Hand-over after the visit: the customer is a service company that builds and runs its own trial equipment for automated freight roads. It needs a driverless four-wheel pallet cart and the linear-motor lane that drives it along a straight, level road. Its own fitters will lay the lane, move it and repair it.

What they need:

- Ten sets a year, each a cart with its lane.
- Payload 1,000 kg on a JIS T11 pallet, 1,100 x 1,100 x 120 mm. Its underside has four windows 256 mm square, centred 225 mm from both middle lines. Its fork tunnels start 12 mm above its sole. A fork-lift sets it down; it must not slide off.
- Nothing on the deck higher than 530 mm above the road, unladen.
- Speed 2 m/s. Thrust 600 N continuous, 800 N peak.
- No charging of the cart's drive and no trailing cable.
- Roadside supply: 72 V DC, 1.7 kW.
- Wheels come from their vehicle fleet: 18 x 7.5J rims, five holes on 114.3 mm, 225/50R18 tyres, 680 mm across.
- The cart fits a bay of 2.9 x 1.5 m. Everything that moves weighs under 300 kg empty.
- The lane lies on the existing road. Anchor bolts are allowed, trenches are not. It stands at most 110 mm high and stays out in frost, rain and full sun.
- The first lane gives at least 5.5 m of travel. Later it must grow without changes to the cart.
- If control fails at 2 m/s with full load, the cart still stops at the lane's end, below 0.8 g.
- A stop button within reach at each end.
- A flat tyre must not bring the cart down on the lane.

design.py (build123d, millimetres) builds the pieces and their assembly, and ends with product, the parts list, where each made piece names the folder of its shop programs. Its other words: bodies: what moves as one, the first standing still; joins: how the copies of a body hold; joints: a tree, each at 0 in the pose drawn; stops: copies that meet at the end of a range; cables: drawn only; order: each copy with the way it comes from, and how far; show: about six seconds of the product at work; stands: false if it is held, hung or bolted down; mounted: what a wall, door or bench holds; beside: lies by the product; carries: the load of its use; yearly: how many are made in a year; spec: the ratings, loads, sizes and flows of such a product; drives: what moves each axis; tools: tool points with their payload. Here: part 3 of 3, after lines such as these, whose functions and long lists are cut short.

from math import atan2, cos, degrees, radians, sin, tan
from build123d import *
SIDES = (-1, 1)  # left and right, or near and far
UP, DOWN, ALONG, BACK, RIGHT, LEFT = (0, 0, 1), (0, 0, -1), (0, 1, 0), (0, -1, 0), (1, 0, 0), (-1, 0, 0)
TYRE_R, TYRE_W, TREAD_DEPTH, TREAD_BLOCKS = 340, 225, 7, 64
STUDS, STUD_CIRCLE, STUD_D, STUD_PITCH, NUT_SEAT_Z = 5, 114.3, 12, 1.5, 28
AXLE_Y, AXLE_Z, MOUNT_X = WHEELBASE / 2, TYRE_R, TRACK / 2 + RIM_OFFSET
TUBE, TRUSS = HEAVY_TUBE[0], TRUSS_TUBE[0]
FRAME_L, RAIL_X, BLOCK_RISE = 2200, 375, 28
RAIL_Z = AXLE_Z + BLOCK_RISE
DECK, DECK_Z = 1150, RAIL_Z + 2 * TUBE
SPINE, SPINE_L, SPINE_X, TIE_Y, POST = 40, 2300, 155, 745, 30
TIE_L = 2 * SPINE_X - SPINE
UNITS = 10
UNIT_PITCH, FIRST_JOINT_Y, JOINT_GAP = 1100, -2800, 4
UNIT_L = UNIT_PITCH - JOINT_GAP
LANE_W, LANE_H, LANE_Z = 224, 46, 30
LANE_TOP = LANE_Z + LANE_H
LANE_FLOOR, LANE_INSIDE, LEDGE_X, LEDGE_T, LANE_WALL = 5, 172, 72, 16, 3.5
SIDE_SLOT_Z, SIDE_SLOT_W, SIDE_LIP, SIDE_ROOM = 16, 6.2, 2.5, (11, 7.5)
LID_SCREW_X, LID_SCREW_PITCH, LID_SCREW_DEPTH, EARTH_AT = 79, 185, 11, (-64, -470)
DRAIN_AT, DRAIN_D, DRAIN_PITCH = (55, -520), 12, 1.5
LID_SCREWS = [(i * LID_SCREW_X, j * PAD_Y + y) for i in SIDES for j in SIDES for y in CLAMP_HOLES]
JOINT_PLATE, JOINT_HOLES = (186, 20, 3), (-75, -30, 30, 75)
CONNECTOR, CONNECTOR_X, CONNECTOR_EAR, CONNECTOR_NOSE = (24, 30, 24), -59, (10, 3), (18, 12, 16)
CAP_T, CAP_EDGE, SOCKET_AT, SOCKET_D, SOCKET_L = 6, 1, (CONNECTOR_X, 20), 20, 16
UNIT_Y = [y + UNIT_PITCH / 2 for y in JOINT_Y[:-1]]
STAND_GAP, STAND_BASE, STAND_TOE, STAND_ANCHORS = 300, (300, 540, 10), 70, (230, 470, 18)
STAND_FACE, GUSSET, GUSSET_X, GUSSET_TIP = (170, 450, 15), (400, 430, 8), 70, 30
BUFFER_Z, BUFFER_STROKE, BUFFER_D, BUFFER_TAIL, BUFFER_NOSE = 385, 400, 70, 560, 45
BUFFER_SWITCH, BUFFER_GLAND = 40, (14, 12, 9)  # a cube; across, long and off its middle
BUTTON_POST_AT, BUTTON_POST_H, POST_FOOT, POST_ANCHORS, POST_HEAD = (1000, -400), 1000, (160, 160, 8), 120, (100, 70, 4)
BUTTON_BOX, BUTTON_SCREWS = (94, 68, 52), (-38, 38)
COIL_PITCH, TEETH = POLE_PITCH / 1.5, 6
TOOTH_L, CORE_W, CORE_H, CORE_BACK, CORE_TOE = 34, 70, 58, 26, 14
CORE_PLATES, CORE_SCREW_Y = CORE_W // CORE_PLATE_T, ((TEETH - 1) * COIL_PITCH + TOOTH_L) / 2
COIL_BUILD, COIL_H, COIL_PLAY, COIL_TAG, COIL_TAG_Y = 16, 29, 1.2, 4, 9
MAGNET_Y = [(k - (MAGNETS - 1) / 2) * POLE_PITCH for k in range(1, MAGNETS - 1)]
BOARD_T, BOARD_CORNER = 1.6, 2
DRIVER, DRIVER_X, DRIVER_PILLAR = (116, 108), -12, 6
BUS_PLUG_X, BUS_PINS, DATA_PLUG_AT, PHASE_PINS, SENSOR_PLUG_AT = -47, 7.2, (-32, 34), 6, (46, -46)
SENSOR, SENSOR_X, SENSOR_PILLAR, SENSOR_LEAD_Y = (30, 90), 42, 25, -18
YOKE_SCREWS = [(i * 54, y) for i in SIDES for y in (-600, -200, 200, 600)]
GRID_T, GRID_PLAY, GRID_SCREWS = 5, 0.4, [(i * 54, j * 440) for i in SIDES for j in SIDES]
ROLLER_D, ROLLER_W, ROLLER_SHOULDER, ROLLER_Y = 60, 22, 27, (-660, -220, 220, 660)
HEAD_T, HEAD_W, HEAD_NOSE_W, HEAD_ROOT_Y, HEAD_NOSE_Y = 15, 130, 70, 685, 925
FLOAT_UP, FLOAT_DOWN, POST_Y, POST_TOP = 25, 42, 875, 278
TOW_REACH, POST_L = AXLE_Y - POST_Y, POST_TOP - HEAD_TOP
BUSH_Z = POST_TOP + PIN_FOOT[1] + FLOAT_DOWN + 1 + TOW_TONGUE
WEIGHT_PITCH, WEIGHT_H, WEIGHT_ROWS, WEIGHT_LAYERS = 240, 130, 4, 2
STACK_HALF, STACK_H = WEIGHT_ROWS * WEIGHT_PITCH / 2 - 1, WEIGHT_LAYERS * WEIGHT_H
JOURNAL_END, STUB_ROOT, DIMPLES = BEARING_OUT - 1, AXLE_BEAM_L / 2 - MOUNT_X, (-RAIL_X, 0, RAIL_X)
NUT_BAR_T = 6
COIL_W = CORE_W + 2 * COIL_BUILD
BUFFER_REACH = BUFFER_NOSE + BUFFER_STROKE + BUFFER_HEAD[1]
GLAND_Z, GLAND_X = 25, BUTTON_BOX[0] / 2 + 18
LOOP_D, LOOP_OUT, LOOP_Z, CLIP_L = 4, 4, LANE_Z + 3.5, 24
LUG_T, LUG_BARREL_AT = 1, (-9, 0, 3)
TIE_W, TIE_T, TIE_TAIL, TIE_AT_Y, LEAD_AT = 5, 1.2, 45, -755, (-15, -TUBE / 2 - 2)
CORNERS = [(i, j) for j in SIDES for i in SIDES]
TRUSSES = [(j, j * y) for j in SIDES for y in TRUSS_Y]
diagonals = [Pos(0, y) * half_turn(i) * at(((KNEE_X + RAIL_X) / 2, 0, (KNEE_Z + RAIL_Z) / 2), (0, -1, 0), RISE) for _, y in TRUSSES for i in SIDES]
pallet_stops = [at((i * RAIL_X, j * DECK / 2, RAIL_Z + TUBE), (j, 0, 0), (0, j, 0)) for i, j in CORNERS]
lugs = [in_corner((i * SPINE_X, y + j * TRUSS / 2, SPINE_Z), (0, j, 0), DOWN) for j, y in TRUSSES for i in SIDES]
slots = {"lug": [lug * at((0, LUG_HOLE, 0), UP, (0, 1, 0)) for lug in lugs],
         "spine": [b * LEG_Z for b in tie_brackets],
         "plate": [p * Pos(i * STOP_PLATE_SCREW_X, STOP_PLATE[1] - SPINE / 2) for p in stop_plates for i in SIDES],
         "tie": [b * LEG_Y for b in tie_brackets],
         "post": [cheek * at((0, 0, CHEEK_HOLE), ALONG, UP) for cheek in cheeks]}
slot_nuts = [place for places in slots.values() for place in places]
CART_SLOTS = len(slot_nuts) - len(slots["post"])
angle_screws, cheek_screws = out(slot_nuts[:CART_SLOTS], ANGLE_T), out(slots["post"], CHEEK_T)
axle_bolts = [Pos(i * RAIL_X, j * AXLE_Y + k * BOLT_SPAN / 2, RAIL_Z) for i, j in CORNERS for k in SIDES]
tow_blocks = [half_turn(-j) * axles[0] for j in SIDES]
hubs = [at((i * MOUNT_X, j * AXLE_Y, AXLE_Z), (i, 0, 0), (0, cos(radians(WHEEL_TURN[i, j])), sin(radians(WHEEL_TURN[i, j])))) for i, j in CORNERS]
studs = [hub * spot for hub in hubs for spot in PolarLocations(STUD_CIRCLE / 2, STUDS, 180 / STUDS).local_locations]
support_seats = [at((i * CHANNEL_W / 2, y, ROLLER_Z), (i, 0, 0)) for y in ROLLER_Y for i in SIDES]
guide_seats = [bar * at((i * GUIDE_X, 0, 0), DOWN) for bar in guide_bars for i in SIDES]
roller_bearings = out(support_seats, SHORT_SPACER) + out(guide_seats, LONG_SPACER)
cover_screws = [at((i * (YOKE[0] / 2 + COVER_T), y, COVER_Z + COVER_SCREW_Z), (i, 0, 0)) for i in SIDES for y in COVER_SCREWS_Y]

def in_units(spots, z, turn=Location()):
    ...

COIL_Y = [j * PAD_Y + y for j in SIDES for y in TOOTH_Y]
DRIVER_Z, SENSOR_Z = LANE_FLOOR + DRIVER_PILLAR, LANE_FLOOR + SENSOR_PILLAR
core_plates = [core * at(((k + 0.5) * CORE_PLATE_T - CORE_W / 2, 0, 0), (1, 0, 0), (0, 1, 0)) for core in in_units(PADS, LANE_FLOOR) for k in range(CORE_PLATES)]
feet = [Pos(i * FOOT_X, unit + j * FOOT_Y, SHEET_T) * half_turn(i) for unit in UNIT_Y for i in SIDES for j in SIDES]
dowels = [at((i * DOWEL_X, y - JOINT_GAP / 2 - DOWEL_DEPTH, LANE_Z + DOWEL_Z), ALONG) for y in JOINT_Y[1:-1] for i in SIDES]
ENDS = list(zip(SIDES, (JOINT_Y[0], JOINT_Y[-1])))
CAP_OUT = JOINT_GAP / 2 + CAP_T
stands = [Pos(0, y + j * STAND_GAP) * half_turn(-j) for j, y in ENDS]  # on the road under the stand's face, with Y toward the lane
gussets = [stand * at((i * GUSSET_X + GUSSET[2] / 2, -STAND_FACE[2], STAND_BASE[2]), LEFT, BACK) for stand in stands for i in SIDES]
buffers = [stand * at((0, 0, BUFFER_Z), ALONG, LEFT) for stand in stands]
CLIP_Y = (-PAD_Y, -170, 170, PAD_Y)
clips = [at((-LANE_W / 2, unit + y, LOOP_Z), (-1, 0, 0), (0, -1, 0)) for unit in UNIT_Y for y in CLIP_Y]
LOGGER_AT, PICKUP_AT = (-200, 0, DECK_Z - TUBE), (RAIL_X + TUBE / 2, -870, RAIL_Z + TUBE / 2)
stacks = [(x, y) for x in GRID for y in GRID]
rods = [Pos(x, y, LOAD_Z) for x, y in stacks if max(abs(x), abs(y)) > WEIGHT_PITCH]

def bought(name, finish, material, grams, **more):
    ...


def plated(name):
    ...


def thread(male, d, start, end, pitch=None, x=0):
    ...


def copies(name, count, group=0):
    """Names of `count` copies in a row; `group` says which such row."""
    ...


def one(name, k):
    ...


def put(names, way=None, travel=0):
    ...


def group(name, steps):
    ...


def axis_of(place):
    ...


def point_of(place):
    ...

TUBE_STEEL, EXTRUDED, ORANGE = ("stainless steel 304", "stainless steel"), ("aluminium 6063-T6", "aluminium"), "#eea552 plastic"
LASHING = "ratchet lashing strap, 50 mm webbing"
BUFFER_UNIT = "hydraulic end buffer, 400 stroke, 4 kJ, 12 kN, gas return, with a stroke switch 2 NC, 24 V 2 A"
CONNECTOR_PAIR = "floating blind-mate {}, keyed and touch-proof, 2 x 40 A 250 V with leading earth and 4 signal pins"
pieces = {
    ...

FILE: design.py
    "Head screw": plated("ISO4762 M8x25"),
    "Post screw": plated("ISO4762 M8x35"),
    "Cheek foot screw": plated("ISO4762 M8x25"),
    "Cheek screw": plated("ISO4762 M8x35"),
    "Pin washer": bought("washer DIN440 R9, 9 x 28 x 3", "stainless steel", "stainless steel 304", 13),
    "Pin screw": plated("ISO4762 M8x110"),
    "Short roller screw": plated("ISO4762 M12x35"),
    "Long roller screw": plated("ISO4762 M12x80"),
    "Guide washer": {"bought": "ISO7089 M12"},
    "Guide nut": {"bought": "ISO7040 M12"},
    "Roller circlip": bought("circlip DIN472 32x1.2", "stainless steel", "stainless spring steel 301", 2, flexible=True),
    "Roller inner ring": {"bought": "BEARING 6201"},
    "Roller outer ring": {"bought": "BEARING 6201"},

    "Coil": bought("linear motor coil on a bobbin, 56 turns of 4.25 mm2, 18 A rms, 34 A peak", "copper", "copper", 580),  # wound to order by a coil shop
    "Thermal pad": bought("soft insulating gap pad 70 x 40 x 7, 3 W/mK, self-adhesive on one side", "grey rubber", "silicone", 58),
    "Top plate screw": plated("ISO10642 M4x16"),
    "Core screw": plated("ISO4762 M6x20"),
    "Board screw": {"bought": "ISO7045 M3x6"},
    "Foot screw": plated("ISO4762 M5x20"),
    "Side screw": plated("ISO7380 M5x12"),
    "Connector screw": {"bought": "ISO7045 M3x8"},
    "Unit plug": bought(CONNECTOR_PAIR.format("plug"), "black plastic", "PBT-GF30 V0", 35),
    "Unit socket": bought(CONNECTOR_PAIR.format("socket"), "black plastic", "PBT-GF30 V0", 30),
    "Drain": bought("drain and breather plug M12x1.5, IP66", "nickel", "brass", 15, threads=[thread(True, DRAIN_D, 0, -LANE_FLOOR, DRAIN_PITCH)]),
    "Dowel": {"bought": "ISO2338 8x30"},
    "Dowel bush": bought("dowel bush 8 x 6.4 x 18", "stainless steel", "stainless steel 303", 2),
    "End cap screw": plated("ISO7380 M6x35"),
    "Earth screw": plated("ISO7380 M5x6"),
    "Earth lug": bought("toothed flag terminal M5, for two wires of 4 mm2", "nickel", "copper", 2),
    "Lid seal": bought("self-adhesive closed-cell EPDM foam tape 4 x 1.5", "black rubber", "foam", 1),
    "Button screw": plated("ISO7380 M5x12"),
    "Buffer screw": plated("ISO4762 M10x30"),
    **{name: bought(f"hexagon pillar M3 x {length}, male and female", "stainless steel", "stainless steel 303", grams,
                    threads=[thread(True, 3, 0, -LANE_FLOOR), thread(False, 3, length, length - 5)])
       for name, length, grams in (("Short pillar", DRIVER_PILLAR, 1.2), ("Long pillar", SENSOR_PILLAR, 5))},
    "Nut bar": bought("profile connector bar, slot 6, 4 x M5", "zinc steel", "steel", 80, threads=[thread(False, 5, -SIDE_LIP, -SIDE_LIP - NUT_BAR_T, x=x) for x in JOINT_HOLES]),
    "Buffer": bought(BUFFER_UNIT, "black paint", "steel", 12500),
    "Buffer rod": bought(BUFFER_UNIT, "chrome", "steel", 5100),
    "Chock": bought("rubber wheel chock 220 x 120 x 125", "black rubber", "rubber NR", 1900),
    "Socket": bought("M23 hybrid panel socket, M20x1.5 mounting, 30 A 250 V with earth and 4 signal pins, IP67", "nickel", "brass", 70,
                     threads=[thread(True, SOCKET_D, 0, -SOCKET_L, 1.5)]),
    "Socket ring": {"bought": "ORING 22x1.5"},
    "Socket nut": bought("gland locknut M20x1.5", "nickel", "brass", 8, threads=[thread(False, SOCKET_D, 0, 5, 1.5)]),
    "Stop button": bought("emergency stop button in a box, 2 NC, 24 V 2 A, IP65, with an M12 plug", "#e0b414 plastic", "PC", 180,
                          threads=[thread(False, 5, 0, 10, x=x) for x in BUTTON_SCREWS]),

    "Cable clip": bought("self-adhesive cable clip, 4 mm", "black plastic", "PA6", 1),
    "Ground sheet": bought("coated tarpaulin, 600 wide", "white plastic", "PVC", 700 * UNITS),

    "Pallet": bought("plastic pallet JIS T11, 1100 x 1100 x 120", "#5c5f60 plastic", "PP", 7500, prop=True),
    "Weight": bought("stacking test weight 12.5 kg, a filled shell", "#4f9a4a plastic", "HDPE", 12500, prop=True),
    "Rod": bought("aluminium tube 25 x 2 x 730", "aluminium", "aluminium 6063-T6", 285, prop=True),
    "Belt": bought("pallet band, 50 mm webbing", ORANGE, "fabric", 350, prop=True),
    "Strap": bought(LASHING, ORANGE, "fabric", 250, prop=True),
    "Ratchet": bought(LASHING, "zinc steel", "steel", 900, prop=True),
    "Strap spool": bought(LASHING, ORANGE, "fabric", 80, prop=True),
    "Strap hank": bought("free ends of 50 mm webbing", ORANGE, "fabric", 700, prop=True),
}

WHEELS = [f"{end} {side} wheel" for end in ("near", "far") for side in ("left", "right")]
BUFFERS = ["near buffer", "far buffer"]
SUPPORTS, ROLLERS = len(support_seats), len(roller_bearings)
ROLLER_NAMES = [f"support roller {k + 1}" for k in range(SUPPORTS)] + [f"guide roller {k + 1}" for k in range(len(guide_seats))]
POST_NUTS, LAYER = copies("Slot nut", len(slot_nuts))[CART_SLOTS:], len(stacks)
PALLET_SEAT = copies("Deck bearer", 2) + copies("Deck beam", 3)


def counted(**counts):
    return [name for piece, count in counts.items() for name in copies(piece.replace("_", " "), count)]


def middle_plate(core):
    return one("Core plate", core * CORE_PLATES + CORE_PLATES // 2)


bodies = {
    "lane": copies("Lane channel", UNITS),
    "trolley": counted(Trolley_channel=1, Magnet_yoke=1, Magnet_grid=1, Grid_screw=len(GRID_SCREWS), Magnet=len(MAGNET_Y), End_magnet=2, Magnet_cover=1,
                       Cover_screw=len(cover_screws), Yoke_screw=len(YOKE_SCREWS),
                       Head_plate=2, Head_screw=12, Guide_bar=2, Tow_post=2, Post_screw=2, Post_cheek=4, Cheek_foot_screw=4, Cheek_screw=4,
                       Tow_pin=2, Pin_washer=2, Pin_screw=2, Short_roller_screw=SUPPORTS, Long_roller_screw=4, Short_spacer=SUPPORTS, Long_spacer=4,
                       Guide_washer=4, Guide_nut=4, Roller_inner_ring=ROLLERS) + POST_NUTS,
    "cart": counted(Side_rail=2, Cross_beam=2, Diagonal=8, Lower_cross=4, Deck_edge=4, Deck_bearer=2, Deck_beam=3, Rail_lug=8, Spine_rail=2, Spine_tie=2,
                    Bracket=4, Stop_plate=2, Slot_nut=CART_SLOTS, Angle_screw=CART_SLOTS, Axle_beam=2, Stub_axle=4, Pallet_peg=4, Pallet_stop=4, Axle_block=4, Axle_set_screw=6, Crush_sleeve=8, Axle_bolt=8,
                    Axle_bolt_washer=8, Axle_bolt_nut=8, Tow_block=2, Clamp_screw=2, Tow_bush=1, Slotted_bush=1, Bush_screw=2, Hub_inner_ring=4,
                    Axle_washer=4, Axle_nut=4, Logger=1, Accelerometer=1, Cable_tie=1, Pallet=1, Weight=WEIGHT_LAYERS * LAYER, Rod=len(rods), Belt=1, Strap=2, Ratchet=2,
                    Strap_spool=2, Strap_hank=1),
    **{wheel: [one(name, k) for name in ("Hub", "Hub outer ring", "Circlip", "Lip seal", "Grease cap", "Rim", "Tyre", "Centre cap", "Valve")]
       + copies("Wheel stud", STUDS, k) + copies("Wheel nut", STUDS, k) for k, wheel in enumerate(WHEELS)},
    **{roller: [one(name, k) for name in ("Roller", "Roller outer ring", "Roller circlip")] for k, roller in enumerate(ROLLER_NAMES)},
    **{name: [one("Buffer rod", e)] for e, name in enumerate(BUFFERS)},
}

# The frame and the button posts are TIG welded; their beads are brushed and the rails' open ends filed. The stands are MAG welded.
welds = [(one("Cross beam", e), one("Side rail", s)) for e in (0, 1) for s in (0, 1)]
for k in range(len(diagonals)):
    welds += [(one("Diagonal", k), one("Side rail", k % 2)), (one("Diagonal", k), one("Lower cross", k // 2)), (one("Rail lug", k), one("Lower cross", k // 2))]
welds += [(one("Deck edge", k), one("Deck edge", (k + 1) % 4)) for k in range(4)]
welds += [(one("Deck bearer", s), other) for s in (0, 1) for other in (one("Side rail", s), "Deck edge-1", "Deck edge-3", *copies("Deck beam", 3))]
welds += [(edge, one("Side rail", s)) for s in (0, 1) for edge in ("Deck edge-1", "Deck edge-3")]
# The stub axles are friction welded over their whole section, and the flash is turned off; the length that this burns off is left out
welds += [(one("Stub axle", k), one("Axle beam", k // 2)) for k in range(4)]
welds += [(one("Crush sleeve", k), one("Side rail", k // 2 % 2)) for k in range(len(axle_bolts))]
welds += [(one("Pallet peg", k), one("Deck beam", j + 1)) for k, (_, j) in enumerate(CORNERS)]
welds += [(one("Pallet stop", k), other) for k in range(len(pallet_stops)) for other in (one("Side rail", k % 2), one("Deck edge", k // 2 * 2))]
welds += [(one(a, e), one(b, e)) for e in (0, 1) for a, b in (("Stand face", "Stand base"), ("Button post", "Post foot"), ("Button post", "Post head"))]
welds += [(one("Stand gusset", k), one(plate, k // 2)) for k in range(len(gussets)) for plate in ("Stand face", "Stand base")]

joins = [[a, b, "weld"] for a, b in welds]
joins += [[one("Pad gasket", k), one("Top plate", k // 2), "glue"] for k in range(2 * UNITS)]
joins += [[one("Core plate", k), one("Core plate", k - 1), "glue"] for k in range(len(core_plates)) if k % CORE_PLATES]
joins += [[one("Coil", k), middle_plate(k // TEETH), "glue"] for k in range(2 * TEETH * UNITS)]  # potted onto the whole stack, tags and all
joins += [[one("Cable clip", k), one("Lane channel", k // len(CLIP_Y)), "glue"] for k in range(len(clips))]
joins += [[one("Gasket", k), one("Lane channel", max(k - 1, 0)), "glue"] for k in range(UNITS + 1)]
joins += [[one("Lid seal", k), one("Lane channel", k // 2), "glue"] for k in range(2 * UNITS)]
joins += [[one("Thermal pad", u), one("Lane channel", u), "glue"] for u in range(UNITS)]
joins += [[one("Dowel", k), one("Lane channel", k // 2), "press"] for k in range(len(dowels))]
# Each foot is shimmed to a level line before it is anchored; the shims are left out
joins += [[foot, "Ground sheet-1", "rests"] for foot in copies("Foot", len(feet))]
joins += [[magnet, "Magnet yoke-1", "glue"] for magnet in counted(Magnet=len(MAGNET_Y), End_magnet=2)]
joins += [[one("Roller outer ring", k), one("Roller", k), "press"] for k in range(ROLLERS)]
joins += [[one(name, k), one("Hub", k), "press"] for k in range(4) for name in ("Hub outer ring", "Lip seal", "Grease cap")]
joins += [[one("Wheel stud", k), one("Hub", k // STUDS), "press"] for k in range(len(studs))]
joins += [[one("Tow block", e), one("Axle beam", e), "clamp"] for e in (0, 1)]
joins += [["Tow bush-1", "Tow block-1", "press"], ["Slotted bush-1", "Tow block-2", "press"],
          ["Logger-1", "Deck beam-2", "glue"], ["Accelerometer-1", "Side rail-2", "glue"], ["Cable tie-1", "Side rail-2", "tie"]]
joins += [["Pallet-1", tube, "rests"] for tube in PALLET_SEAT]
joins += [[one("Weight", k), one("Weight", k - LAYER) if k >= LAYER else "Pallet-1", "rests"] for k in range(WEIGHT_LAYERS * LAYER)]
joins += [[rod, "Pallet-1", "rests"] for rod in copies("Rod", len(rods))]
joins += [["Belt-1", "Weight-1", "tie"], *[["Strap hank-1", one("Weight", LAYER + k), "rests"] for k in (5, 6, 9, 10)]]
joins += [[strap, "Pallet-1", "tie"] for strap in copies("Strap", 2)]

TRAVEL = [y + j * (STAND_GAP - BUFFER_REACH - FRAME_L / 2) for j, y in ENDS]
MAGNET_PULL, BUFFER_FORCE = 5500, 8600
# Nothing hooks the trolley to its track: the magnets hold it down. It is never lifted by hand or lowered onto the stators, but rolled on
# and off at the lane's end, from an empty channel.
joints = [{"name": "travel", "type": "slide", "on": "lane", "moves": "trolley", "at": [0, 0, LANE_TOP], "axis": [0, 1, 0], "range": TRAVEL, "lifts_off": True},
          {"name": "float", "type": "slide", "on": "trolley", "moves": "cart", "at": [0, -POST_Y, BUSH_Z], "axis": [0, 0, 1], "range": [-FLOAT_DOWN, FLOAT_UP],
           "holds_by": "load"}]
joints += [{"name": name, "type": "slide", "on": "lane", "moves": name, "at": point_of(buffer), "axis": axis_of(buffer), "range": [-BUFFER_STROKE, 0], "holds_by": "load"}
           for name, buffer in zip(BUFFERS, buffers)]
joints += [{"name": wheel, "type": "hinge", "on": "cart", "moves": wheel, "at": point_of(hub), "axis": [-1, 0, 0]} for wheel, hub in zip(WHEELS, hubs)]
joints += [{"name": roller, "type": "hinge", "on": "trolley", "moves": roller, "at": point_of(seat), "axis": [-1, 0, 0] if k < SUPPORTS else [0, 0, 1]}
           for k, (roller, seat) in enumerate(zip(ROLLER_NAMES, roller_bearings))]


def stator(core):
    first, *others = copies("Core plate", CORE_PLATES, core)
    return group(f"stator {core + 1}", [put(first), *[put(plate, (1, 0, 0), 10) for plate in others], put(copies("Core bar", 2, core), (1, 0, 0), CORE_W + 10),
                                        put(copies("Coil", TEETH, core), UP, 50)])


def close_end(e):
    """An end unit gets its cap, and the leads to the cap's socket, before its top plate."""
    way, inward = (0, SIDES[e], 0), (0, -SIDES[e], 0)
    cap = group(f"end cap {e + 1}", [put(one("End cap", e)), put(one("Socket ring", e), way, 10), put(one("Socket", e), way, 30), put(one("Socket nut", e), inward, 30)])
    return [cap], [put(one("Gasket", e * UNITS), way, 20), put(copies("Dowel bush", 2, e), way, 30), put(f"@end cap {e + 1}", way, 30),
                   put(copies("End cap screw", 2, e), way, 45)]


def lane_unit(u):
    """Each unit is wired and closed in the shop; on the road it only plugs into its neighbour."""
    aside, capping = close_end(min(u, 1)) if u in (0, UNITS - 1) else ([], [])
    connectors = [one("Unit socket", u - 1)] * (u > 0) + [one("Unit plug", u)] * (u < UNITS - 1)
    inside = [{"put": [one("Earth lug", u)], "path": [[10, 0, 0], [0, 0, 60]]}, put(one("Earth screw", u), UP, 60), put(one("Drain", u), DOWN, 20),
              *[put(f"@stator {2 * u + k}", UP, 60) for k in (1, 2)], put(copies("Core screw", 4, u), DOWN, 25),
              put(connectors, UP, 60), put(copies("Connector screw", 4, u), UP, 60),
              put(copies("Short pillar", 4, u) + copies("Long pillar", 2, u), UP, 70),
              put(one("Thermal pad", u), UP, 60), put(one("Driver board", u), UP, 60), put(copies("Board screw", 4, u), UP, 60),
              put(one("Sensor board", u), UP, 60), put(copies("Board screw", 2, 2 * UNITS + u), UP, 60)]
    top = [put(copies("Lid seal", 2, u), UP, 40), put(one("Top plate", u), UP, 40), put(copies("Pad gasket", 2, u), UP, 30), put(copies("Pad", 2, u), UP, 30),
           put(copies("Pad clamp", 4, u), UP, 30), put(copies("Top plate screw", len(LID_SCREWS), u), UP, 40)]
    return [stator(2 * u), stator(2 * u + 1), *aside,
            group(f"unit {u + 1}", [put(one("Lane channel", u)), *inside, *capping, put(copies("Foot", 4, u), DOWN, 20), put(copies("Foot screw", 4, u), DOWN, 45),
                                    *top, put(copies("Cable clip", len(CLIP_Y), u), LEFT, 40)])]


def lay_lane():
    """Each joint is an expansion gap, set with a feeler to its width at 20 C before the feet are anchored.

    A joint plate's screws are tight on the nearer unit; on the next they get only 0.5 N m, so that plate and nut bar slide there.
    """
    steps = [put("Ground sheet-1"), put("@unit 1", UP, 40)]
    for u in range(1, UNITS):
        steps += [put(copies("Nut bar", 2, u - 1) + copies("Dowel", 2, u - 1), ALONG, 100), put(one("Gasket", u), ALONG, 100), put(f"@unit {u + 1}", ALONG, 100)]
        for s, i in enumerate(SIDES):
            steps += [put(one("Joint plate", 2 * (u - 1) + s), (i, 0, 0), 30), put(copies("Side screw", 4, 2 * (u - 1) + s), (i, 0, 0), 30)]
    return steps


def guard_end(e):
    inward = axis_of(buffers[e])
    return [group(f"stand {e + 1}", [put(one("Stand base", e)), put(one("Stand face", e), UP, 20), put(copies("Stand gusset", 2, e), UP, GUSSET[1] + 30),
                                     put([one("Buffer", e), one("Buffer rod", e)], inward, BUFFER_TAIL + 70), put(copies("Buffer screw", 4, e), inward, 40)]),
            group(f"button post {e + 1}", [put(one("Post foot", e)), put(one("Button post", e), UP, 20), put(one("Post head", e), UP, 20),
                                           put(one("Stop button", e), UP, 20), put(copies("Button screw", 2, e), DOWN, 20)])]


def slot_fastening(k):
    return put(one("Angle screw", k), axis_of(angle_screws[k]), 12)


def build_trolley():
    steps = [group("magnet row", [put("Magnet yoke-1"), put("Magnet grid-1", DOWN, 20), put(copies("Grid screw", len(GRID_SCREWS)), DOWN, 20),
                                  put(counted(Magnet=len(MAGNET_Y), End_magnet=2), DOWN, 20), put("Magnet cover-1", DOWN, 30),
                                  *[put(copies("Cover screw", 3, s), (i, 0, 0), 15) for s, i in enumerate(SIDES)]])]
    steps += [group(roller, [put(one("Roller", k)), put([one("Roller outer ring", k), one("Roller inner ring", k)], axis_of(roller_bearings[k]), 20),
                             put(one("Roller circlip", k), axis_of(roller_bearings[k]), 10)])
              for k, roller in enumerate(ROLLER_NAMES)]
    frame = [put("Trolley channel-1"), put("@magnet row", DOWN, 40), put(copies("Yoke screw", len(YOKE_SCREWS)), UP, 30),
             put(copies("Head plate", 2), UP, 20), put(copies("Guide bar", 2), DOWN, 45), put(copies("Head screw", 12), UP, 40),
             put(copies("Tow post", 2), UP, 20), put(copies("Post screw", 2), DOWN, 45),
             put(POST_NUTS, UP, POST_L), put(copies("Post cheek", 4), UP, POST_L),
             *[put(one("Cheek screw", k), axis_of(place), 45) for k, place in enumerate(cheek_screws)], put(copies("Cheek foot screw", 4), DOWN, 35)]
    for k, roller in enumerate(ROLLER_NAMES):
        size, n, way = ("Short", k, axis_of(roller_bearings[k])) if k < SUPPORTS else ("Long", k - SUPPORTS, DOWN)
        frame += [put(one(f"{size} spacer", n), way, 20), put(f"@{roller}", way, 20), put(one(f"{size} roller screw", n), way, 90)]
    return steps + [group("trolley", frame + [put(copies("Guide washer", 4), UP, 30), put(copies("Guide nut", 4), UP, 30)])]


def weld_frame():
    deck = group("deck", [put("Deck edge-1"), put("Deck edge-2", (1, 0, 0), 60), put("Deck edge-4", (-1, 0, 0), 60), put("Deck edge-3", (0, 1, 0), 60),
                          put(copies("Deck bearer", 2), UP, 60), put(copies("Deck beam", 3), UP, 60), put(copies("Pallet peg", 4), UP, 20)])
    trusses = [group(f"truss {t + 1}", [put(one("Lower cross", t)), put(copies("Diagonal", 2, t), UP, 50), put(copies("Rail lug", 2, t), (0, j, 0), 20)])
               for t, (j, _) in enumerate(TRUSSES)]
    return [deck, *trusses, group("frame", [put("@deck"), put(copies("Side rail", 2), DOWN, 30), put(copies("Cross beam", 2), DOWN, 60),
                                            put(copies("Crush sleeve", len(axle_bolts)), UP, 60),
                                            put(copies("Pallet stop", len(pallet_stops)), UP, 60),
                                            *[put(f"@truss {t + 1}", DOWN, 30) for t in range(len(TRUSSES))]])]


def slide_in(k, way, half_length):
    """Slot nut k goes in from the end of its profile that lies that way."""
    return put(one("Slot nut", k), way, half_length + 12 - slot_nuts[k].position.dot(Vector(way)))


FIRST_NUT = {kind: slot_nuts.index(places[0]) for kind, places in slots.items()}


def nuts_of(kind, e):
    """The two slot nuts of that kind at one end of the spine."""
    return [FIRST_NUT[kind] + 2 * e + s for s in (0, 1)]


def build_spine():
    steps = []
    for s in (0, 1):
        nuts = [nuts_of("lug", t)[s] for t in (1, 3, 0, 2)] + [nuts_of("spine", e)[s] for e in (0, 1)]
        steps.append(group(f"spine rail {s + 1}", [put(one("Spine rail", s)), *[slide_in(k, (0, SIDES[slot_nuts[k].position.Y > 0], 0), SPINE_L / 2) for k in nuts]]))
    for e, j in enumerate(SIDES):
        nuts = [slide_in(k, (SIDES[slot_nuts[k].position.X > 0], 0, 0), TIE_L / 2) for k in nuts_of("plate", e) + nuts_of("tie", e)]
        steps.append(group(f"spine tie {e + 1}", [put(one("Spine tie", e)), *nuts, put(copies("Bracket", 2, e), (0, -j, 0), 20), *map(slot_fastening, nuts_of("tie", e))]))
    return steps + [group("spine", [put("@spine rail 1"), put("@spine tie 1", (1, 0, 0), 30), put("@spine tie 2", (1, 0, 0), 30), put("@spine rail 2", (1, 0, 0), 30),
                                    *map(slot_fastening, nuts_of("spine", 0) + nuts_of("spine", 1))])]


def build_axle(e):
    steps = [put(one("Axle beam", e)), *[put(one("Stub axle", 2 * e + s), (i, 0, 0), 40) for s, i in enumerate(SIDES)],
             put(f"@tow block {e + 1}", (1, 0, 0), MOUNT_X + 60),
             *[put(one("Axle block", 2 * e + s), (i, 0, 0), 250) for s, i in enumerate(SIDES)],
             put(copies("Axle set screw", len(DIMPLES), e), DOWN, 20), put(one("Clamp screw", e), DOWN, 60)]
    return [group(f"tow block {e + 1}", [put(one("Tow block", e)), put(("Tow bush-1", "Slotted bush-1")[e], UP, 25), put(one("Bush screw", e), axis_of(tow_blocks[e]), 20)]),
            group(f"axle {e + 1}", steps)]


def build_cart():
    steps = weld_frame() + build_spine() + build_axle(0) + build_axle(1)
    cart = [put("@frame"), put("Logger-1", DOWN, 250), put("Accelerometer-1", RIGHT, 20), {"put": ["Cable tie-1"], "in_place": "tied"},
            {"put": ["@spine"], "path": [[0, 0, 5], [0, SPINE_L, 0]]}, *map(slot_fastening, range(len(lugs)))]
    for e, j in enumerate(SIDES):
        cart += [{"put": [one("Stop plate", e)], "path": [[0, -j * 20, 0], [0, 0, -100]]}, *map(slot_fastening, nuts_of("plate", e))]
        cart.append(put(f"@axle {e + 1}", DOWN, 30))
    cart += [put(copies("Axle bolt", 8), DOWN, 110), put(copies("Axle bolt washer", 8), UP, 40), put(copies("Axle bolt nut", 8), UP, 40)]
    for k, (i, _) in enumerate(CORNERS):
        outward, inward = (i, 0, 0), (-i, 0, 0)
        steps.append(group(f"hub {k + 1}", [put(one("Hub", k)), put(copies("Wheel stud", STUDS, k), inward, 80),
                                            put([one("Hub outer ring", k), one("Hub inner ring", k)], inward, 60),
                                            put(one("Circlip", k), inward, 20), put(one("Lip seal", k), inward, 15)]))
        cart += [put(f"@hub {k + 1}", outward, 90), put(one("Axle washer", k), outward, 60), put(one("Axle nut", k), outward, 60),
                 put(one("Grease cap", k), outward, 40), put([one(name, k) for name in ("Rim", "Tyre", "Centre cap", "Valve")], outward, 200),
                 put(copies("Wheel nut", STUDS, k), outward, 80)]
    return steps + [group("cart", cart)]


def load_cart():
    return [put("Pallet-1", UP, 50), *[put(copies("Weight", LAYER, k), UP, 50) for k in range(WEIGHT_LAYERS)], put(copies("Rod", len(rods)), UP, STACK_H + 10),
            {"put": ["Belt-1"], "in_place": "tied"}, {"put": copies("Strap", 2), "in_place": "threaded"},
            *[put([one("Ratchet", s), one("Strap spool", s)], UP, 50) for s in (0, 1)], put("Strap hank-1", UP, 50)]


order = [step for u in range(UNITS) for step in lane_unit(u)] + build_trolley() + build_cart() + guard_end(0) + guard_end(1) + lay_lane()
order += [put("@trolley", BACK, HEAD_NOSE_Y + 100 - FIRST_JOINT_Y), put(copies("Tow pin", 2), UP, 20), put("@cart", UP, 390),
          put(copies("Pin washer", 2), UP, 60), put(copies("Pin screw", 2), UP, 120),
          *[put(f"@{name} {e + 1}", UP, 50) for e in (0, 1) for name in ("stand", "button post")], put(copies("Chock", 2), UP, 50), *load_cart()]


# Supply rails
#   Braking: the cabinet's chopper lies on the lane's side of the contactors and is fed by the bus. Above 78 V it switches in a resistor
#     of 2.7 ohm, 2.2 kW for 5 s, which takes every stop. A contactor that drops, also in a power cut, puts that resistor straight
#     across the bus, and the coils brake through the bridges' diodes.
#   12 V, 0.3 A and 3.3 V, 0.1 A: made on each driver board, for its gate drivers, controller and sensor board.
#   24 V, 0.1 A: the safety relay's two channels.  3.7 V, 0.08 A: the logger's own cell.
#   Earth: a 4 mm2 wire through each unit, by way of a lug of its own in the channel, where the anodising is masked.
# Loads and inputs
#   Twelve coils a unit, four in series a phase, in star: the unit's driver board, by three phase leads and an MR60 plug. They give at least 34 N
#     an ampere rms: 5 A at steady speed, 18 A rated (25 A at the crest, 260 W, in each unit only while the trolley passes), 24 A at
#     peak thrust (34 A at the crest). A unit's second stator lies five poles after its first, so its coils are connected the other way round.
#   Three Hall sensors a unit: the same board's controller, by a five-core lead.
#   Controllers: CAN and the gate drivers' enable line, by the four-core data cable from Socket-1. The plug in Socket-2 holds the terminator.
#   Stop buttons and the buffers' switches: in series on the four-core loop along the lane's left side; a longer lane has a button post
#     every 12.5 m. The near box's plug goes to the safety relay, which has the drives brake and then opens the contactors.
#     The cart carries no power and no brake: the drive holds it at a stop, and it is chocked when the lane is switched off.
#   Accelerometer: the logger, by the lead under the deck.
PLUG_Z = LANE_Z + DRIVER_Z + BOARD_T
WIRE_D, WIRE_PITCH = 3, 3.2  # 2.5 mm2
TAG_X, TAG_Z, WIRE_Z = COIL_W / 2 + COIL_TAG / 2, LANE_Z + LANE_FLOOR + CORE_BACK, LANE_Z + LANE_FLOOR + 3


def cable(d, finish, *points, body="lane"):
    return {"d": d, "finish": finish, "through": [[body, list(point), list(way)] for point, way in points]}


def jumper(start_y, end_y, x, finish, level=0):
    """From one coil's tag down, along the floor and up to another's."""
    z = WIRE_Z + level * WIRE_PITCH
    return cable(WIRE_D, finish, ((TAG_X, start_y, TAG_Z), DOWN), ((x, start_y + 16, z), ALONG), ((x, end_y - 16, z), ALONG), ((TAG_X, end_y, TAG_Z), UP))


def unit_wiring(y):
    wires, edge = [], DRIVER_X + DRIVER[0] / 2
    tags = [(y + c + SIDES[c > 0] * COIL_TAG_Y, y + c - SIDES[c > 0] * COIL_TAG_Y) for c in COIL_Y]  # in and out; the second stator's are swapped
    for phase, finish in enumerate(("red rubber", "white rubber", "black rubber")):
        coils, pin_y, x = tags[phase::3], y + (phase - 1) * PHASE_PINS, edge + 11 + WIRE_PITCH * phase
        first = coils[0][0]
        wires.append(cable(WIRE_D, finish, ((edge - 8, pin_y, PLUG_Z + 3), RIGHT), ((edge, pin_y, PLUG_Z + 3), RIGHT), ((x, pin_y - x + edge, PLUG_Z + 2), BACK),
                           ((x, first + 24, WIRE_Z + 2 * WIRE_PITCH), BACK), ((TAG_X, first, TAG_Z), UP)))
        wires += [jumper(a[1], b[0], TAG_X + 6 + WIRE_PITCH * phase, finish, k // 2) for k, (a, b) in enumerate(zip(coils, coils[1:]))]
    wires += [jumper(a[1], b[1], TAG_X - 6, "blue rubber") for a, b in zip(tags[-3:], tags[-2:])]
    plug_x, plug_y, lead_y = DRIVER_X + SENSOR_PLUG_AT[0], y + SENSOR_PLUG_AT[1], y + SENSOR_LEAD_Y
    mouth_x, top = SENSOR_X - SENSOR[0] / 2, LANE_Z + SENSOR_Z + BOARD_T + 2
    return wires + [cable(3, "grey rubber", ((plug_x, plug_y, PLUG_Z + 1), UP), ((plug_x - 10, plug_y, PLUG_Z + 11), LEFT),
                          ((mouth_x - 17, (plug_y + lead_y) / 2, top - 5), ALONG), ((mouth_x - 3, lead_y, top), RIGHT), ((mouth_x + 2, lead_y, top), RIGHT))]


cables = [wire for y in UNIT_Y for wire in unit_wiring(y)]
BUS_X, BUS_Z, DATA_RUN, EARTH_RUN = DRIVER_X + BUS_PLUG_X, DRIVER_Z + BOARD_T + 4, (-66, 26), (-67, 9)


def bus_plug(pin):
    return lambda y, j: [((BUS_X + pin * BUS_PINS / 2, y + j * (DRIVER[1] / 2 - 1), LANE_Z + BUS_Z), ALONG)]


def data_plug(y, j):
    """Up out of the plug, then over to the side of the coils."""
    return [((DRIVER_X + DATA_PLUG_AT[0], y + j * DATA_PLUG_AT[1], PLUG_Z + 1), (0, 0, j)), ((DATA_RUN[0], y + j * 75, LANE_Z + DATA_RUN[1]), ALONG)][::j]


def lane_ends(u, x, z):
    """Where a wire of a unit, which runs at (x, z), meets the connector or the cap's socket at each end."""
    for j, outermost in zip(SIDES, (0, UNITS - 1)):
        if u == outermost:
            yield (SOCKET_AT[0] + (x - SOCKET_AT[0]) / 1.5, UNIT_Y[u] + j * (UNIT_PITCH / 2 + CAP_OUT - SOCKET_L), LANE_Z + SOCKET_AT[1] + (z - SOCKET_AT[1]) / 2), ALONG
        else:
            yield (x, UNIT_Y[u] + j * (UNIT_L / 2 - CONNECTOR[1]), LANE_Z + z), ALONG


for u, (y, lug) in enumerate(zip(UNIT_Y, in_units([EARTH_AT], LANE_FLOOR))):
    for plug, x, z, finish in ((bus_plug(-1), BUS_X - BUS_PINS / 2, BUS_Z, "red rubber"), (bus_plug(1), BUS_X + BUS_PINS / 2, BUS_Z, "black rubber"),
                               (data_plug, *DATA_RUN, "violet rubber")):
        near, far = lane_ends(u, x, z)
        cables += [cable(4, finish, near, *plug(y, -1)), cable(4, finish, *plug(y, 1), far)]
    (near, far), (x, lug_y, z) = lane_ends(u, *EARTH_RUN), point_of(lug * Pos(LUG_BARREL_AT))
    cables += [cable(4, "green rubber", near, ((x, lug_y, z), ALONG)), cable(4, "green rubber", ((x, lug_y, z), ALONG), ((x, y - EARTH_AT[1], z), ALONG), far)]

LOOP_X, GLAND_OUT, ON_ROAD = -LANE_W / 2 - LOOP_OUT, BUFFER_TAIL + BUFFER_SWITCH + BUFFER_GLAND[1], LOOP_D / 2


def loop_end(j, y):
    """From a buffer's switch down to the road, past the stand and up onto the lane; its directions all lead toward the far end."""
    y, side = y + j * STAND_GAP, -STAND_BASE[0] / 2 - 40
    return [((0, y + j * GLAND_OUT, BUFFER_Z - BUFFER_GLAND[2]), BACK), ((-40, y + j * (GLAND_OUT + 70), 260), (0, 0, j)), ((side + 30, y + j * GLAND_OUT, 30), (j * 0.4, 1, j * 0.5)),
            ((side, y + j * 480, ON_ROAD), ALONG), ((side, y - j * 80, ON_ROAD), ALONG), ((LOOP_X - 6, y - j * STAND_GAP, LOOP_Z + 3), ALONG)]


cables.append(cable(LOOP_D, "black rubber", *loop_end(*ENDS[0]), *[((LOOP_X, clip.position.Y, LOOP_Z), ALONG) for clip in clips], *reversed(loop_end(*ENDS[1]))))
for (j, _), stand in zip(ENDS, stands):
    (x, y), top, beside = BUTTON_POST_AT, POST_FOOT[2] + BUTTON_POST_H + POST_HEAD[2] + GLAND_Z, TUBE / 2 + ON_ROAD
    way = [((0, -GLAND_OUT, BUFFER_Z + BUFFER_GLAND[2]), BACK), ((20, -GLAND_OUT - 130, 260), DOWN), ((200, -GLAND_OUT - 100, ON_ROAD), (1, 0.3, 0)), ((x - 200, y, ON_ROAD), RIGHT),
           ((x - beside, y, 160), UP), ((x - beside, y, top - 220), UP), ((x - GLAND_X - 35, y, top - 40), UP), ((x - GLAND_X, y, top), RIGHT)]
    cables.append(cable(LOOP_D, "black rubber", *[(point_of(stand * Pos(point)), (-j * dx, -j * dy, dz)) for point, (dx, dy, dz) in way]))
LEAD_X, LEAD_Z = RAIL_X + LEAD_AT[0], RAIL_Z + TUBE / 2 + LEAD_AT[1]
cables.append(cable(4, "black rubber", ((PICKUP_AT[0] + 6, PICKUP_AT[1], PICKUP_AT[2] - 10), DOWN), ((RAIL_X + 10, PICKUP_AT[1] + 25, LEAD_Z - 8), (-1, 1, 0)),
                    ((LEAD_X, TIE_AT_Y - 25, LEAD_Z), ALONG), ((LEAD_X, TIE_AT_Y + 5, LEAD_Z), ALONG), ((300, -715, 372), (-1, 0.1, 0.1)), ((150, -700, 378), (-1, 0, -0.1)),
                    ((-80, -680, 368), (-1, 0.3, 0)), ((-260, -600, 372), (-0.3, 1, 0)), ((LOGGER_AT[0], -500, 380), (0.3, 1, 0)),
                    ((LOGGER_AT[0], -20, LOGGER_AT[2] - 15), ALONG), body="cart"))


def run(travel, seconds):
    """The cart runs to a place on the lane."""
    radii = [TYRE_R] * len(WHEELS) + [ROLLER_D / 2] * SUPPORTS + [i * ROLLER_D / 2 for i, _ in CORNERS]
    return {"move": {"travel": travel, **{name: round(degrees(travel / r)) for name, r in zip(WHEELS + ROLLER_NAMES, radii)}}, "seconds": seconds}


PAYLOAD_KG, RATED_THRUST, PEAK_THRUST, SPEED = 1000, 600, 800, 2000

product = {
    "name": "Linear-motor pallet cart with its lane",
    "yearly": 10,
    "pieces": pieces,
    "bodies": bodies,
    "joins": joins,
    "joints": joints,
    "stops": [{"joint": "travel", "at": TRAVEL[e], "between": [one("Cross beam", e), one("Buffer rod", e)]} for e in (0, 1)]
    + [{"joint": name, "at": end, "between": [one("Buffer rod", e), one("Buffer", e)]} for e, name in enumerate(BUFFERS) for end in (-BUFFER_STROKE, 0)]
    + [{"joint": "float", "at": -FLOAT_DOWN, "between": ["Stop plate-1", "Head plate-1"]}, {"joint": "float", "at": FLOAT_UP, "between": ["Tow bush-1", "Pin washer-1"]}],
    "drives": [{"joint": "travel", "by": [middle_plate(4), "Magnet-3"], "rated": RATED_THRUST, "peak": PEAK_THRUST, "speed": SPEED, "brake": False}],
    "tools": [{"on": "Deck beam-2", "at": [0, 0, DECK_Z], "payload_kg": PAYLOAD_KG}],
    "carries": [{"on": PALLET_SEAT, "newtons": round(PAYLOAD_KG * 9.81)}],
    "cables": cables,
    "order": order,
    "stands": False,
    # The stands and posts are anchored to the road, and so are the lane's feet, through the sheet; the anchors are left out
    "mounted": counted(Ground_sheet=1, Stand_base=2, Post_foot=2),
    "beside": copies("Chock", 2),
    "show": [run(-1000, 2.4), run(2200, 4.2)],
    "spec": {"grams": 262000 + 35000 * UNITS + 2 * 60000, "volts": 72, "watts": 1700, "mates": [["Hub-1", "PCD 114.3"]],
             "loads": [{"on": "Magnet yoke-1", "newtons": MAGNET_PULL, "way": list(DOWN)}, {"on": "Buffer-1", "newtons": BUFFER_FORCE, "way": list(BACK)}],
             "work": [{"drive": "travel", "by": "motor", "out": "travel", "travel": TRAVEL[1] - TRAVEL[0], "newtons": 500, "rated": RATED_THRUST}]},
}
